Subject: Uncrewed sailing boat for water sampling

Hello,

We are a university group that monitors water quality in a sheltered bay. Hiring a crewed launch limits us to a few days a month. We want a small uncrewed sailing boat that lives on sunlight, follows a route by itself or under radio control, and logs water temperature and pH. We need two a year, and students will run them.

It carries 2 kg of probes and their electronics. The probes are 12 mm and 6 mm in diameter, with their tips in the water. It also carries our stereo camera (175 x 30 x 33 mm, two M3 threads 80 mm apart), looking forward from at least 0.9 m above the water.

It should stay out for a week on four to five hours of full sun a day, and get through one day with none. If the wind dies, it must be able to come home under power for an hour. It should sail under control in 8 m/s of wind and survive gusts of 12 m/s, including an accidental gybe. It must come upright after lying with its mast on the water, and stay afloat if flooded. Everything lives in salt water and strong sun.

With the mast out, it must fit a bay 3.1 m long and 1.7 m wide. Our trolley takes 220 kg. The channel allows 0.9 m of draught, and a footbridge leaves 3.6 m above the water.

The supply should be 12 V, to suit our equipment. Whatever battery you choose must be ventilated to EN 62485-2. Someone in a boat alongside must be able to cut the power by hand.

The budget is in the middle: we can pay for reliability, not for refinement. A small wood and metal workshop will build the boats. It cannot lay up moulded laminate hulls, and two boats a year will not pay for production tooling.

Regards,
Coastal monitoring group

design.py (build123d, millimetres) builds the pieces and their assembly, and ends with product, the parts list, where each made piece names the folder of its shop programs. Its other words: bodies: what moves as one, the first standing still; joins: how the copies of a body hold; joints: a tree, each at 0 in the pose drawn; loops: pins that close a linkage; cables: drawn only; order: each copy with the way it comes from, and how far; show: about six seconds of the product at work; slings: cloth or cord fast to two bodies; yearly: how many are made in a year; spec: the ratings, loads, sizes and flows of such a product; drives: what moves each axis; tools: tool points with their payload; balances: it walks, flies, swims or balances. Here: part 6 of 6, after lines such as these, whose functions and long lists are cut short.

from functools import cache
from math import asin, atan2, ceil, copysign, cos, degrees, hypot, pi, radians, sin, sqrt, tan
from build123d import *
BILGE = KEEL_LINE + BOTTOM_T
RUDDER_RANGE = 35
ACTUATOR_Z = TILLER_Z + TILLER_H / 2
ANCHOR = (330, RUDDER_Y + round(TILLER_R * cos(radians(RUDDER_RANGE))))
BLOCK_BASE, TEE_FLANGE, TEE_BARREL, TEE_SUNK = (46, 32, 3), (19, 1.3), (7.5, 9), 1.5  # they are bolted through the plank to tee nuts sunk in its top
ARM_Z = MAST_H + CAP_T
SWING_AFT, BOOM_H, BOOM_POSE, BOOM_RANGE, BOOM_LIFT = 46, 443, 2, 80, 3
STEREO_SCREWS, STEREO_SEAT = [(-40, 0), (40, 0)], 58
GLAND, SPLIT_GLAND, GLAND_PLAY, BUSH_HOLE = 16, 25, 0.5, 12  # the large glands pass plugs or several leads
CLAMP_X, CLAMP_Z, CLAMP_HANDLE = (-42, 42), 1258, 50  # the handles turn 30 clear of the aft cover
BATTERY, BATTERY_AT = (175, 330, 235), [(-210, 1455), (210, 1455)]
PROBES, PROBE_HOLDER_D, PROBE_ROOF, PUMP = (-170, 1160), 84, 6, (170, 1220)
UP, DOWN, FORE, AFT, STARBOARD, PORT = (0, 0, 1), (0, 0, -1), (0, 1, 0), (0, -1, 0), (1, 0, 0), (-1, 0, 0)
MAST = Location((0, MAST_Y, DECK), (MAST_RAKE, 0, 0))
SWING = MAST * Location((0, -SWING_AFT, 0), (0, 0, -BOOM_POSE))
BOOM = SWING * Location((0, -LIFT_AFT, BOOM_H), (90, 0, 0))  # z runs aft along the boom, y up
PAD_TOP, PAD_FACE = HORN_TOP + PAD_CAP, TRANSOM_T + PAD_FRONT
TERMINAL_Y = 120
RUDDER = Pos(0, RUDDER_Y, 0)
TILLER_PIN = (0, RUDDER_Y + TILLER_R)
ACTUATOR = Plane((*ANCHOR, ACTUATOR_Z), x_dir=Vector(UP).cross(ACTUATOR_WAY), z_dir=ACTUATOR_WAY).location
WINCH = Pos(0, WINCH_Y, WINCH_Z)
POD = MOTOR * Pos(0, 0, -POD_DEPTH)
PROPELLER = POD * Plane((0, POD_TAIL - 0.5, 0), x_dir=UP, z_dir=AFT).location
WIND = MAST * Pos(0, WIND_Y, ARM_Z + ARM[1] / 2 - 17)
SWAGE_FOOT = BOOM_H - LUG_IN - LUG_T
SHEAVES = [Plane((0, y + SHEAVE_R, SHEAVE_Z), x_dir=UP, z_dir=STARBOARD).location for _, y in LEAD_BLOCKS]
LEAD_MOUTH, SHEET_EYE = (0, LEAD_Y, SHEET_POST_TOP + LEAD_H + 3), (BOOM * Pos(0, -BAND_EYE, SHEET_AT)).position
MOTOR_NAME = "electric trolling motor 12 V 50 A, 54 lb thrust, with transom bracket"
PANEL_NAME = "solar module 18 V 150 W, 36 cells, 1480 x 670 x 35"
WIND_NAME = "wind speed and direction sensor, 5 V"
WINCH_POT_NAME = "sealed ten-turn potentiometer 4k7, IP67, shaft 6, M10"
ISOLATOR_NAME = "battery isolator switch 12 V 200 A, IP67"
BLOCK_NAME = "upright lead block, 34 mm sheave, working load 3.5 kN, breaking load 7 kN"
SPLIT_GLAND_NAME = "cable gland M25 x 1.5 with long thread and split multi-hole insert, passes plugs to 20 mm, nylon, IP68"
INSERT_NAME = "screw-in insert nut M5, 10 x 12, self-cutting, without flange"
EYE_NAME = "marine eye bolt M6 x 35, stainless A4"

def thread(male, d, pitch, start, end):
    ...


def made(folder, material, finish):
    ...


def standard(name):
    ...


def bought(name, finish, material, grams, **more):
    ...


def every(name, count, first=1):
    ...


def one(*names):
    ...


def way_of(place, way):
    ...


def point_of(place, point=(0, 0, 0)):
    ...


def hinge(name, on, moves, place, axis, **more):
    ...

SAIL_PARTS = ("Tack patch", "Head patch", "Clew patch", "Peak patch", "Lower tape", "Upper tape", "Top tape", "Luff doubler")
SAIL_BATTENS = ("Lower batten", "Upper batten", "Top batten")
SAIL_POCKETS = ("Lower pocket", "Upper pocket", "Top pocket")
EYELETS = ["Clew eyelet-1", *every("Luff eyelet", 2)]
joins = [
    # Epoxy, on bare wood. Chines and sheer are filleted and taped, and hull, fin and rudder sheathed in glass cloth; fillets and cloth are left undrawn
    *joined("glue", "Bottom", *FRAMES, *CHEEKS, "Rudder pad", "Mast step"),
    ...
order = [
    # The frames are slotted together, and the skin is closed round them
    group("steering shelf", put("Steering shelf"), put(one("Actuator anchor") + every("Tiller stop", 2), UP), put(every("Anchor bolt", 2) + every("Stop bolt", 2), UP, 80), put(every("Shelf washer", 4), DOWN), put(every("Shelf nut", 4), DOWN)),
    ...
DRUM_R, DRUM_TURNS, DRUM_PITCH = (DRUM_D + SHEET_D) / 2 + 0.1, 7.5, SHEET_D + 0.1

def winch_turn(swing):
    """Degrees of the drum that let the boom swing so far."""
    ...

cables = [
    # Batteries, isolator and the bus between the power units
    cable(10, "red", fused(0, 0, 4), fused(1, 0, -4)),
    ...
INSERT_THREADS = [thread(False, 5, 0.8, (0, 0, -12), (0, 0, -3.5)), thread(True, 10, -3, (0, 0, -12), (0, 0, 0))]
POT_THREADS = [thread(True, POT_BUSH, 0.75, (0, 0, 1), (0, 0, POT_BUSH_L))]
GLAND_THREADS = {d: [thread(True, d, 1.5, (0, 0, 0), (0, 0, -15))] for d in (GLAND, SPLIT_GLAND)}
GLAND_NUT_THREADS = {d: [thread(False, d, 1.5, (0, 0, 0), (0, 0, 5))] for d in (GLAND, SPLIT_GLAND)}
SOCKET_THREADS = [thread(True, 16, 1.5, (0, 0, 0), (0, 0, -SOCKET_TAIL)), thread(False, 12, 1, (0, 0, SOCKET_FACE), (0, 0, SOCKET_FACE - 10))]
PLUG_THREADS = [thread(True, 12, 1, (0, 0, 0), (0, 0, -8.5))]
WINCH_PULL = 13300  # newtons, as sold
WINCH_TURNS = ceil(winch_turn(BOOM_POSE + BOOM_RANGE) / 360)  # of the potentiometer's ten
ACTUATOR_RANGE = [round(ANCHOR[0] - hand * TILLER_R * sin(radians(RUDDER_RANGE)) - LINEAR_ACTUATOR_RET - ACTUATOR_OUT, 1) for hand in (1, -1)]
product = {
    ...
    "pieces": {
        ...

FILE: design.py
        "Coupling screw": standard("ISO4026 M3x6"),
        "Winch pot bracket": made("winch_pot_bracket", "aluminium 5052-H32", "aluminium"),
        "Bracket bolt": standard("ISO4762 M4x20"),
        "Bracket washer": bought("large washer ISO7093 M4, 12 x 1, stainless A4", "stainless steel", "stainless steel 316", 0.8),
        "Bracket nut": standard("ISO10511 M4"),
        "Winch pot": bought(WINCH_POT_NAME, "blue plastic", "PBT", 20, threads=POT_THREADS),
        "Winch pot shaft": bought(WINCH_POT_NAME, "stainless steel", "stainless steel", 6),
        "Lead block": bought(BLOCK_NAME, "stainless steel", "stainless steel 316", 68),
        "Sheave": bought(BLOCK_NAME, "black anodised aluminium", "aluminium", 18),
        "Block screw": standard("ISO4762 M6x12"),
        "Block nut": bought("tee nut M6 x 9, flange 19, stainless A4", "stainless steel", "stainless steel 316", 4, threads=[thread(False, 6, 1, (0, 0, -TEE_BARREL[1]), (0, 0, TEE_FLANGE[1]))]),
        "Take-up reel": bought("constant-force retractor reel 12 N, 600 mm of cord, stainless", "black plastic", "acetal and stainless steel", 85),
        "Reel screw": standard("TAPPING 4.2x16"),
        "Take-up ring": bought("low-friction ring, bore 11", "black anodised aluminium", "aluminium", 3),
        "Stop bead": bought("rope stopper bead 18 mm with ring magnet, spliced into the line", "white plastic", "PA6 and NdFeB", 9),
        "Home switch": bought("sealed reed switch 6 x 25, normally closed, IP68", "black plastic", "PBT", 4),
        "Sheet post": made("sheet_post", "PA12", "white plastic"),
        "Post screw": standard("TAPPING 6.3x60"),
        "Sheet lead": made("sheet_lead", "stainless steel 316", "stainless steel"),
        "Mast step": made("mast_step", "PA12", "black plastic"),
        "Mast tube": made("mast_tube", "PVC", "grey plastic"),
        "Mast collar": made("mast_collar", "PA12", "black plastic"),
        "Mast seal": bought("ORING 60x3", "black rubber", "rubber EPDM", 1.7),
        "Vang band": bought("tube clamp with polished eye for 75 mm tube, M5 clamp screw, stainless A4", "stainless steel", "stainless steel 316", 85),
        "Mast collar screw": standard("TAPPING 4.2x38"),
        "Mast": made("mast", "aluminium 6061-T6", "black paint"),
        "Mast plug": made("mast_plug", "PA12", "black plastic"),
        "Mast dam": made("mast_dam", "PA12", "black plastic"),
        "Mast bolt": standard("ISO4762 M6x85"),
        "Cap bolt": standard("ISO4762 M6x80"),
        "Mast nut": standard("ISO7040 M6"),
        "Masthead cap": made("masthead_cap", "PA12", "black plastic"),
        "Masthead arm": made("masthead_arm", "aluminium 6063-T6", "aluminium"),
        "Arm plug": bought("ribbed end plug for tube 20 x 15", "black plastic", "LDPE", 1.5),
        "Arm bush": bought("open cable bush for a 12.5 mm hole, nylon", "black plastic", "PA6", 0.2),
        "Halyard eye": bought(EYE_NAME, "stainless steel", "stainless steel 316", 18, threads=[thread(True, 6, 1, (0, 0, 0), (0, 0, -35))]),
        "Halyard nut": standard("ISO7040 M6"),
        "Halyard cleat": bought("horn cleat 70 mm for round spars, nylon", "black plastic", "PA6", 7),
        "Halyard screw": standard("TAPPING 4.2x25"),
        "Arm screw": standard("TAPPING 4.2x25"),
        "Wind sensor": bought(WIND_NAME, "black plastic", "ABS", 60),
        "Wind vane": bought(WIND_NAME, "black plastic", "ABS", 15),
        "Wind cups": bought(WIND_NAME, "black plastic", "ABS", 15),
        "Dome camera": bought("360 degree fisheye USB camera, 5 V 1 W, IP67", "black plastic", "PC", 60),
        "Masthead screw": standard("TAPPING 2.9x9.5"),
        "Gooseneck saddle": made("gooseneck_saddle", "aluminium 6061-T6", "black anodised aluminium"),
        "Mast spacer": made("mast_spacer", "stainless steel 316", "stainless steel"),
        "Saddle bolt": standard("ISO4762 M5x75"),
        "Saddle nut": standard("ISO7040 M5"),
        "Gooseneck toggle": made("gooseneck_toggle", "stainless steel 316", "stainless steel"),
        "Toggle bush": bought("flanged plain bush 6 x 8 x 10, flange 12, acetal", "dark grey plastic", "acetal (POM)", 0.4),
        "Luff wire": bought("coated stainless luff wire 5 mm, with swaged M6 studs", "white plastic", "stainless steel 316", 190, threads=[thread(True, 6, 1, (0, 0, SWAGE_FOOT - 11), (0, 0, SWAGE_FOOT)), thread(True, 6, 1, (0, 0, ARM_Z - 20), (0, 0, ARM_Z + 11))]),
        "Luff washer": bought("NYLON M6", "white plastic", "PA6", 0.1),
        "Luff nut": standard("ISO7040 M6"),
        "Sail": made("sail", "fabric", "white fabric"),
        "Luff sleeve": made("luff_sleeve", "fabric", "white fabric"),
        "Sail window": made("sail_window", "PET", "clear"),
        "Tack patch": made("tack_patch", "fabric", "#e4e2e4 fabric"),
        "Head patch": made("head_patch", "fabric", "#e4e2e4 fabric"),
        "Clew patch": made("clew_patch", "fabric", "#e4e2e4 fabric"),
        "Peak patch": made("peak_patch", "fabric", "#e4e2e4 fabric"),
        "Lower tape": made("lower_tape", "fabric", "#e4e2e4 fabric"),
        "Upper tape": made("upper_tape", "fabric", "#e4e2e4 fabric"),
        "Top tape": made("top_tape", "fabric", "#e4e2e4 fabric"),
        "Luff doubler": made("luff_doubler", "fabric", "#e4e2e4 fabric"),
        "Seam tape": bought("polyester sail tape 10 and 20 mm, from the roll", "#dcdade fabric", "fabric", 30),
        "Lower pocket": made("lower_pocket", "fabric", "#e4e2e4 fabric"),
        "Upper pocket": made("upper_pocket", "fabric", "#e4e2e4 fabric"),
        "Top pocket": made("top_pocket", "fabric", "#e4e2e4 fabric"),
        "Lower batten": bought("pultruded glass-fibre sail batten 20 x 3 x 1080", "white plastic", "glass-fibre epoxy", 123),
        "Upper batten": bought("pultruded glass-fibre sail batten 20 x 3 x 800", "white plastic", "glass-fibre epoxy", 91),
        "Top batten": bought("pultruded glass-fibre sail batten 20 x 5 x 580", "white plastic", "glass-fibre epoxy", 110),
        "Pocket end": bought("polyester webbing 20 mm, folded", "white fabric", "fabric", 0.5),
        "Corner strap": bought("polyester webbing 20 mm, 80 long", "#cfccd2 fabric", "fabric", 1.5),
        "Luff eyelet": bought("sail eyelet 10 mm, rim 18, nickel-plated brass", "nickel", "brass", 2),
        "Tack lashing": bought("braided polyester cord 3 mm, 0.6 m", "white fabric", "polyester cord", 4),
        "Clew eyelet": bought("sail eyelet 10 mm, rim 18, nickel-plated brass", "nickel", "brass", 2),
        "Clew lashing": bought("braided polyester cord 3 mm", "white fabric", "polyester cord", 3),
        "Boom fork": made("boom_fork", "aluminium 6061-T6", "aluminium"),
        "Boom pin": bought("shoulder screw 6 x 20, M5, ISO 7379, stainless A2", "stainless steel", "stainless steel 304", 9, threads=[thread(True, 5, 0.8, (0, 0, -20), (0, 0, -29.5))]),
        "Boom": made("boom", "aluminium 6061-T6", "black paint"),
        "Boom bolt": standard("ISO7380 M5x35"),
        "Boom nut": standard("ISO7040 M5"),
        "Boom plug": made("boom_plug", "aluminium 6061-T6", "black paint"),
        "Boom eye": bought(EYE_NAME, "stainless steel", "stainless steel 316", 18, threads=[thread(True, 6, 1, (0, 0, 0), (0, 0, -35))]),
        "Boom eye nut": standard("ISO7040 M6"),
        "Boom band": bought("tube clamp with polished eye for 25 mm tube, M5 clamp screw, stainless A4", "stainless steel", "stainless steel 316", 55),
        "Stanchion": made("stanchion", "ASA", "black plastic"),
        "Stanchion washer": bought("large washer ISO7093 M6, 18 x 1.6, stainless A4", "stainless steel", "stainless steel 316", 2.8),
        "Stanchion screw": standard("TAPPING 6.3x60"),
        "Rail": made("rail", "aluminium 6063-T6", "aluminium"),
        "Rail screw": standard("TAPPING 6.3x50"),
        "Rail plug": bought("ribbed end plug for tube 30 x 20", "black plastic", "LDPE", 4),
        "Panel clamp": bought("solar module end clamp for 35 mm frames, M6", "aluminium", "aluminium", 28),
        "Clip bolt": standard("ISO4762 M6x65"),
        "Clip nut": standard("ISO7040 M6"),
        "Panel frame": bought(PANEL_NAME, "#e6e8ec paint", "aluminium", 2500),
        "Panel cells": bought(PANEL_NAME, "#3f5c9e plastic", "glass", 8700),
        "Frame arm": made("frame_arm", "aluminium 6061-T6", "black paint"),
        "Crossbar": made("crossbar", "aluminium 6061-T6", "black paint"),
        "Bow post": made("bow_post", "aluminium 6061-T6", "black paint"),
        "Post brace": made("post_brace", "aluminium 6061-T6", "black paint"),
        "Brace foot": made("brace_foot", "aluminium 5052-H32", "black paint"),
        "Frame washer": bought("large washer ISO7093 M6, 18 x 1.6, stainless A4", "stainless steel", "stainless steel 316", 2.8),
        "Frame bolt": standard("ISO7380 M6x40"),
        "Frame nut": standard("ISO7040 M6"),
        "Foot screw": standard("TAPPING 6.3x25"),
        "Deck washer": bought("penny washer M6, 25 x 2, stainless A4", "stainless steel", "stainless steel 316", 7.3),
        "Camera staff": made("camera_staff", "aluminium 6063-T6", "white paint"),
        "Staff plug": bought("ribbed end plug for tube 25 x 25", "white plastic", "LDPE", 4),
        "Staff bolt": standard("ISO7380 M5x35"),
        "Staff nut": standard("ISO7040 M5"),
        "Camera back": made("camera_back", "PA12", "white paint"),
        "Camera bolt": standard("ISO7380 M5x40"),
        "Camera seal": bought("NYLON M5", "white plastic", "PA6", 0.1),
        "Camera nut": standard("ISO7040 M5"),
        "Cable bush": bought("rubber cable bush for a 12 mm hole, seals two leads", "black rubber", "rubber EPDM", 1),
        "Split grommet": bought("split sealing grommet for a 20 mm hole and two leads of 4 mm, IP66", "black rubber", "rubber EPDM", 3),
        "Breather": bought("self-adhesive vent membrane on polyester backing, 14 x 14, IP67", "white plastic", "PET", 0.1),
        "Stereo camera": bought("ZED stereo camera, USB 5 V 2 W", "dark grey paint", "aluminium", 160, threads=[thread(False, 3, 0.5, (x, y, 0), (x, y, 7)) for x, y in STEREO_SCREWS]),
        "Stereo seal": bought("NYLON M3", "white plastic", "PA6", 0.1),
        "Stereo screw": standard("ISO4762 M3x10"),
        "Camera gasket": made("camera_gasket", "foam", "black rubber"),
        "Camera front": made("camera_front", "PA12", "white paint"),
        "Camera pane": made("camera_pane", "acrylic", "clear"),
        "Case seal": bought("NYLON M4", "white plastic", "PA6", 0.1),
        "Camera screw": standard("TAPPING 4.2x38"),
        "Cleat": bought("horn cleat 110 mm, nylon", "black plastic", "PA6", 35),
        "Cleat bolt": standard("ISO7380 M5x55"),
        "Isolator": bought(ISOLATOR_NAME, "white plastic", "PC", 260),
        "Isolator key": bought(ISOLATOR_NAME, "#c8321e plastic", "PA6", 20),
        "Isolator bolt": standard("ISO7380 M5x20"),
        "Isolator insert": bought(INSERT_NAME, "stainless steel", "stainless steel 316", 3, threads=INSERT_THREADS),
        "Fitting washer": bought("large washer M5, 20 x 1.2, stainless A4", "stainless steel", "stainless steel 316", 2.8),
        "Fitting nut": standard("ISO7040 M5"),
        "Deck gland": bought(SPLIT_GLAND_NAME, "black plastic", "PA6", 18, threads=GLAND_THREADS[SPLIT_GLAND]),
        "Deck gland nut": bought("gland locknut M25 x 1.5, nylon", "black plastic", "PA6", 2.5, threads=GLAND_NUT_THREADS[SPLIT_GLAND]),
        "Signal socket": bought("circular connector M12 A, 5 pins, panel, front mount, 60 V, 4 A, IP68", "nickel", "nickel brass", 20, threads=SOCKET_THREADS),
        "Signal plug": bought("circular cable plug M12 A, 5 pins, straight, wired by hand, 60 V, 4 A, IP68", "black plastic", "PA6 and brass", 22, threads=PLUG_THREADS),
        "Power socket": bought("single-pole panel connector 60 A, keyed, screw-locked, M16, IP68", "black plastic", "PA6 and brass", 22, threads=SOCKET_THREADS),
        "Power plug": bought("single-pole cable plug 60 A, keyed, screw-locked, IP68", "black plastic", "PA6 and brass", 20, threads=PLUG_THREADS),
        "Socket nut": bought("gland locknut M16 x 1.5, nylon", "black plastic", "PA6", 1.3, threads=GLAND_NUT_THREADS[GLAND]),
        "Deck vent": bought("mushroom deck vent with float valve, bore 45", "white plastic", "ASA", 55),
        "Transom pad": made("transom_pad", "PA12", "black plastic"),
        "Motor bracket": bought(MOTOR_NAME, "white paint", "aluminium", 1100, threads=[thread(False, 10, 1.5, (x, PAD_FACE + 14, CLAMP_Z - PAD_TOP), (x, PAD_FACE + 34, CLAMP_Z - PAD_TOP)) for x in CLAMP_X]),
        "Clamp screw": bought(MOTOR_NAME, "black plastic", "stainless steel", 90, threads=[thread(True, 10, 1.5, (0, 0, 8), (0, 0, 100))]),
        "Motor shaft": bought(MOTOR_NAME, "#9a9088 paint", "stainless steel", 1300),
        "Shaft grommet": bought("sealing grommet for a 24 mm hole and two leads of 7 mm", "black rubber", "rubber EPDM", 4),
        "Depth collar": bought(MOTOR_NAME, "black plastic", "PA6", 60),
        "Motor pod": bought(MOTOR_NAME, "#d8dcd8 paint", "steel and aluminium", 3900),
        "Propeller": bought(MOTOR_NAME, "black plastic", "PA6-GF30", 400),
        "Battery": bought("sealed lead-acid deep-cycle battery 12 V 105 Ah, M8 terminals", "black plastic", "PP and lead", 27500, threads=[thread(False, 8, 1.25, (0, y, BATTERY[2] - 9), (0, y, BATTERY[2] - 23)) for y in (-TERMINAL_Y, TERMINAL_Y)]),
        "Port battery fuse": bought("battery terminal fuse block, two ways, 80 A and 20 A, with insulating caps", "#c8321e plastic", "PBT and copper", 130),
        "Starboard battery fuse": bought("battery terminal fuse block, one way, 80 A, with insulating cap", "#c8321e plastic", "PBT and copper", 80),
        "Terminal bolt": standard("ISO4017 M8x12"),
        "Battery strap": bought("lashing band of polyester webbing 38 mm, with cam buckle", "blue fabric", "fabric", 70),
        "Computer box": made("computer_box", "ASA", "light grey plastic"),
        "Control box": made("control_box", "ASA", "light grey plastic"),
        "Box gasket": made("box_gasket", "foam", "black rubber"),
        "Box lid": made("box_lid", "acrylic", "clear"),
        "Computer lid": made("computer_lid", "aluminium 5052-H32", "black anodised aluminium"),
        "Heat bridge": made("heat_bridge", "aluminium 6061-T6", "aluminium"),
        "Gap pad": bought("thermal gap pad 40 x 40 x 2, 5 W/mK", "grey rubber", "silicone", 9),
        "Heat sink": bought("finned heat sink 100 x 110 x 25, 2.2 K/W", "black anodised aluminium", "aluminium", 220),
        "Bridge screw": standard("ISO4762 M4x16"),
        "Lid screw": standard("TAPPING 4.2x16"),
        "Box screw": standard("TAPPING 4.2x13"),
        "Box gland": bought("cable gland M16 x 1.5 with long thread and sealing ring, nylon, IP68", "black plastic", "PA6", 7, threads=GLAND_THREADS[GLAND]),
        "Box gland nut": bought("gland locknut M16 x 1.5, nylon", "black plastic", "PA6", 1.3, threads=GLAND_NUT_THREADS[GLAND]),
        "Split gland": bought(SPLIT_GLAND_NAME, "black plastic", "PA6", 18, threads=GLAND_THREADS[SPLIT_GLAND]),
        "Split gland nut": bought("gland locknut M25 x 1.5, nylon", "black plastic", "PA6", 2.5, threads=GLAND_NUT_THREADS[SPLIT_GLAND]),
        "Jetson": bought("Jetson Xavier NX computer, 12 V 15 W, with heat spreader", "black plastic", "FR4", 175),
        "Raspberry Pi": bought("Raspberry Pi 4 computer, 5 V 4 W", "green plastic", "FR4", 46),
        "Logic regulator": bought("step-down regulator module, 12 V to 5 V 5 A", "blue plastic", "FR4", 45),
        "Router": bought("cellular modem-router with two Ethernet ports, 12 V 3 W", "grey paint", "aluminium", 125),
        "Autopilot": bought("Pixhawk autopilot with nine-axis inertial unit, 5 V 1.5 W", "black plastic", "ABS", 38),
        "Radio modem": bought("telemetry radio 433 MHz, 5 V 0.5 W", "black plastic", "ABS", 20),
        "Receiver": bought("radio control receiver 2.4 GHz, 5 V 0.2 W", "black plastic", "ABS", 11),
        "Load switch": bought("high-side MOSFET switch module 12 V 5 A, logic input", "black plastic", "ABS", 8),
        "Arduino Mega": bought("Arduino Mega 2560 board, 5 V 0.5 W", "#0f7f8c plastic", "FR4", 37),
        "Arduino Uno": bought("Arduino Uno board, 5 V 0.3 W", "#0f7f8c plastic", "FR4", 25),
        "Drive board": made("drive_board", "FR4", "green plastic"),
        "Sensor regulator": bought("step-down regulator module, 12 V to 5 V 5 A", "blue plastic", "FR4", 45),
        "pH amplifier": bought("pH amplifier module with BNC socket, 5 V 0.1 W", "black plastic", "FR4", 18),
        "USB-A plug": bought("USB-A plug, moulded on its lead", "black plastic", "PVC and brass", 6),
        "USB-B plug": bought("USB-B plug, moulded on its lead", "blue plastic", "PVC and brass", 7),
        "RJ45 plug": bought("RJ45 plug, moulded on its patch lead", "blue plastic", "PC and brass", 4),
        "DC plug": bought("barrel plug 5.5 mm, moulded on its twin lead", "black plastic", "PVC and brass", 4),
        "BNC plug": bought("BNC plug on the electrode's lead", "nickel", "brass", 12),
        "Antenna": bought("self-adhesive wideband strip antenna 400 to 2700 MHz, with coaxial lead", "black plastic", "ABS and copper", 12),
        "Computer screw": standard("TAPPING 2.2x6.5"),
        "Control screw": standard("TAPPING 2.2x6.5"),
        "Charge controller": bought("solar charge controller 12 V 15 A, potted", "blue paint", "aluminium", 500),
        "Fuse block": bought("marine fuse block 12 V with 100 A main fuse, six ways on two buses, and negative bus", "black plastic", "PC", 300),
        "Battery guard": bought("low-voltage disconnect switch 12 V 30 A, solid state, self-resetting, potted", "blue plastic", "PC", 110),
        "Contactor": bought("sealed contactor 200 A, coil 12 V 0.13 A with economiser", "black plastic", "PA6", 330),
        "Drive breakers": bought("two hydraulic-magnetic circuit breakers in a splash-proof case, 12 V, 50 A and 25 A", "black plastic", "PBT and copper", 190),
        "Winch bridge": bought("reversing DC motor driver 12 V 30 A, 80 A peak, with heat sink and current limit, set to 20 A", "black anodised aluminium", "aluminium", 190),
        "Power bridge": bought("reversing DC motor driver 12 V 80 A, 160 A peak, with heat sink and current limit, set to 50 A", "black anodised aluminium", "aluminium", 380),
        "Unit screw": standard("TAPPING 4.2x13"),
        "Battery monitor": bought("battery monitor with 300 A shunt and serial output, 12 V 0.02 W, potted", "blue plastic", "PC and copper", 160),
        "Monitor screw": standard("TAPPING 4.2x13"),
        "Cable saddle": bought("bond-on cable mount 30 x 30 with 8 mm tie", "black plastic", "PA6", 4),
        "GPS": bought("satellite receiver with compass, 5 V 0.3 W", "black plastic", "ABS", 32),
        "Probe holder": made("probe_holder", "PA12", "black paint"),
        "Holder bolt": standard("ISO7380 M5x20"),
        "Holder washer": bought("large washer M5, 20 x 1.2, stainless A4", "stainless steel", "stainless steel 316", 2.8),
        "Holder nut": standard("ISO7040 M5"),
        "Thermometer gland": bought("cable gland M12 x 1.5 with long thread and sealing ring, nylon, IP68", "black plastic", "PA6", 4, threads=[thread(True, 12, 1.5, (0, 0, 0), (0, 0, -15))]),
        "Thermometer gland nut": bought("gland locknut M12 x 1.5, nylon", "black plastic", "PA6", 1.2, threads=[thread(False, 12, 1.5, (0, 0, 0), (0, 0, 5))]),
        "pH gland": bought("cable gland M20 x 1.5 with long thread and sealing ring, nylon, IP68", "black plastic", "PA6", 12, threads=[thread(True, 20, 1.5, (0, 0, 0), (0, 0, -15))]),
        "pH gland nut": bought("gland locknut M20 x 1.5, nylon", "black plastic", "PA6", 2.0, threads=[thread(False, 20, 1.5, (0, 0, 0), (0, 0, 5))]),
        "pH probe": bought("pH electrode 12 x 150, epoxy body", "blue plastic", "epoxy", 45),
        "Thermometer": bought("DS18B20 temperature probe 6 x 80, stainless", "stainless steel", "stainless steel", 12),
        "Bilge pump": bought("automatic bilge pump 12 V 24 W, 19 mm outlet", "red plastic", "ABS", 300),
        "Pump outlet": bought("skin fitting for 19 mm hose, with non-return flap", "white plastic", "ABS", 20),
    },
    "bodies": {
        "hull": one("Bottom"),
        "sail": one("Gooseneck toggle", *every("Toggle bush", 2), "Tack lashing", "Clew lashing", "Sail", "Luff sleeve", "Sail window", "Seam tape", *SAIL_PARTS, *SAIL_BATTENS, *SAIL_POCKETS, *every("Pocket end", 6), *every("Corner strap", 3), *EYELETS),
        "boom": one("Boom", "Boom fork", "Boom pin", "Boom bolt", *every("Boom nut", 2), "Boom plug", "Boom eye", "Boom eye nut", *every("Boom band", 2)),
        "drum": one("Winch drum", "Winch coupling", *every("Coupling screw", 2), "Winch pot shaft"),
        "rudder": one("Rudder stock", "Starboard blade", "Port blade", "Stock collar", "Collar screw", "Tiller", "Tiller key", "Tiller screw", "Tiller pin", "Tiller pin nut", "Rudder coupling", "Rudder pot shaft", *every("Pot screw", 2)),
        "actuator": one("Actuator housing", "Actuator motor"),
        "actuator rod": one("Actuator rod"),
        "propeller": one("Propeller"),
        "sheave": one("Sheave"),
        "guide sheave": one("Sheave-2"),
        "vane": one("Wind vane"),
        "cups": one("Wind cups"),
    },
    "joins": joins,
    "joints": [
        hinge("boom swing", "hull", "sail", SWING * Pos(0, 0, BOOM_H), UP, range=[BOOM_POSE - BOOM_RANGE, BOOM_POSE + BOOM_RANGE], holds_by="load"),
        hinge("boom lift", "sail", "boom", BOOM, PORT, range=[0, BOOM_LIFT], holds_by="load"),
        hinge("sheet winch", "hull", "drum", WINCH, STARBOARD, range=[0, 360 * WINCH_TURNS]),
        hinge("sheave", "hull", "sheave", SHEAVES[0], UP, holds_by="load"),
        hinge("guide sheave", "hull", "guide sheave", SHEAVES[1], UP, holds_by="load"),
        hinge("rudder", "hull", "rudder", RUDDER * Pos(0, 0, ACTUATOR_Z), UP, range=[-RUDDER_RANGE, RUDDER_RANGE]),
        hinge("actuator swivel", "hull", "actuator", Pos(*ANCHOR, ACTUATOR_Z), UP, range=[-1, 5]),
        {"name": "rudder actuator", "type": "slide", "on": "actuator", "moves": "actuator rod", "at": point_of(ACTUATOR), "axis": way_of(ACTUATOR, UP), "range": ACTUATOR_RANGE},
        hinge("propeller", "hull", "propeller", PROPELLER, UP),
        hinge("wind vane", "hull", "vane", WIND * Pos(0, 0, 34), UP, holds_by="load"),
        hinge("wind cups", "hull", "cups", WIND, UP, holds_by="load"),
    ],
    "slings": [["Clew lashing-1", "sail", "boom"]],
    "loops": [{"between": ["actuator rod", "rudder"], "at": (*TILLER_PIN, ACTUATOR_Z), "axis": UP}],
    "drives": [
        {"joint": "sheet winch", "by": one("Winch", "Winch drum"), "rated": 60, "peak": round(WINCH_PULL * DRUM_R / 1000), "speed": 126, "brake": True},  # as sold; its driver holds it to 13 N m
        {"joint": "rudder actuator", "by": one("Actuator housing", "Actuator rod"), "rated": 500, "peak": 750, "speed": 25, "brake": True},  # its screw locks itself
        {"joint": "propeller", "by": one("Motor pod", "Propeller"), "rated": 3.2, "peak": 4, "speed": 9000},
    ],
    "tools": [{"on": "Probe holder-1", "at": (*PROBES, BILGE - 45), "payload_kg": 2}],
    "balances": True,  # it floats, heels about 17 degrees in a wind of 8 m/s, and with its sealed mast rights itself from up to 115
    "cables": cables,
    "order": order,
    "show": [
        {"move": {"propeller": 1440, "rudder actuator": -70, "wind cups": 360}, "seconds": 1.2},
        {"move": {"sheet winch": winch_turn(78), "boom swing": 78, "boom lift": 2, "wind vane": 110, "rudder actuator": 0, "wind cups": 720}, "seconds": 1.6},
        {"move": {"sheet winch": 0, "boom swing": 0, "boom lift": 0, "wind vane": 0, "rudder actuator": 70, "wind cups": 1080}, "seconds": 1.4},
        {"move": {"sheet winch": winch_turn(-58), "boom swing": -58, "boom lift": 2, "wind vane": -90, "rudder actuator": 0, "wind cups": 1440}, "seconds": 1.4},
        {"move": {"sheet winch": 0, "boom swing": 0, "boom lift": 0, "wind vane": 0, "propeller": 2880, "wind cups": 1800}, "seconds": 1.2},
    ],
    "spec": {
        "grams": 170000, "volts": 12,
        "work": [{"drive": "rudder actuator", "by": "motor", "out": "rudder", "travel": 2 * RUDDER_RANGE, "newtons": 20000, "rated": 500}],
        "loads": [
            {"on": "Mast-1", "newtons": 250, "way": STARBOARD, "at": point_of(MAST, (0, 0, 1450))},  # a gust of 12 m/s
            {"on": "Motor pod-1", "newtons": 240, "way": FORE, "at": point_of(POD)},
            {"on": "Sheet lead-1", "newtons": 990, "way": STARBOARD, "at": LEAD_MOUTH},  # a gybe in that gust
            {"joint": "rudder", "newton_metres": 20},
        ],
    },
}
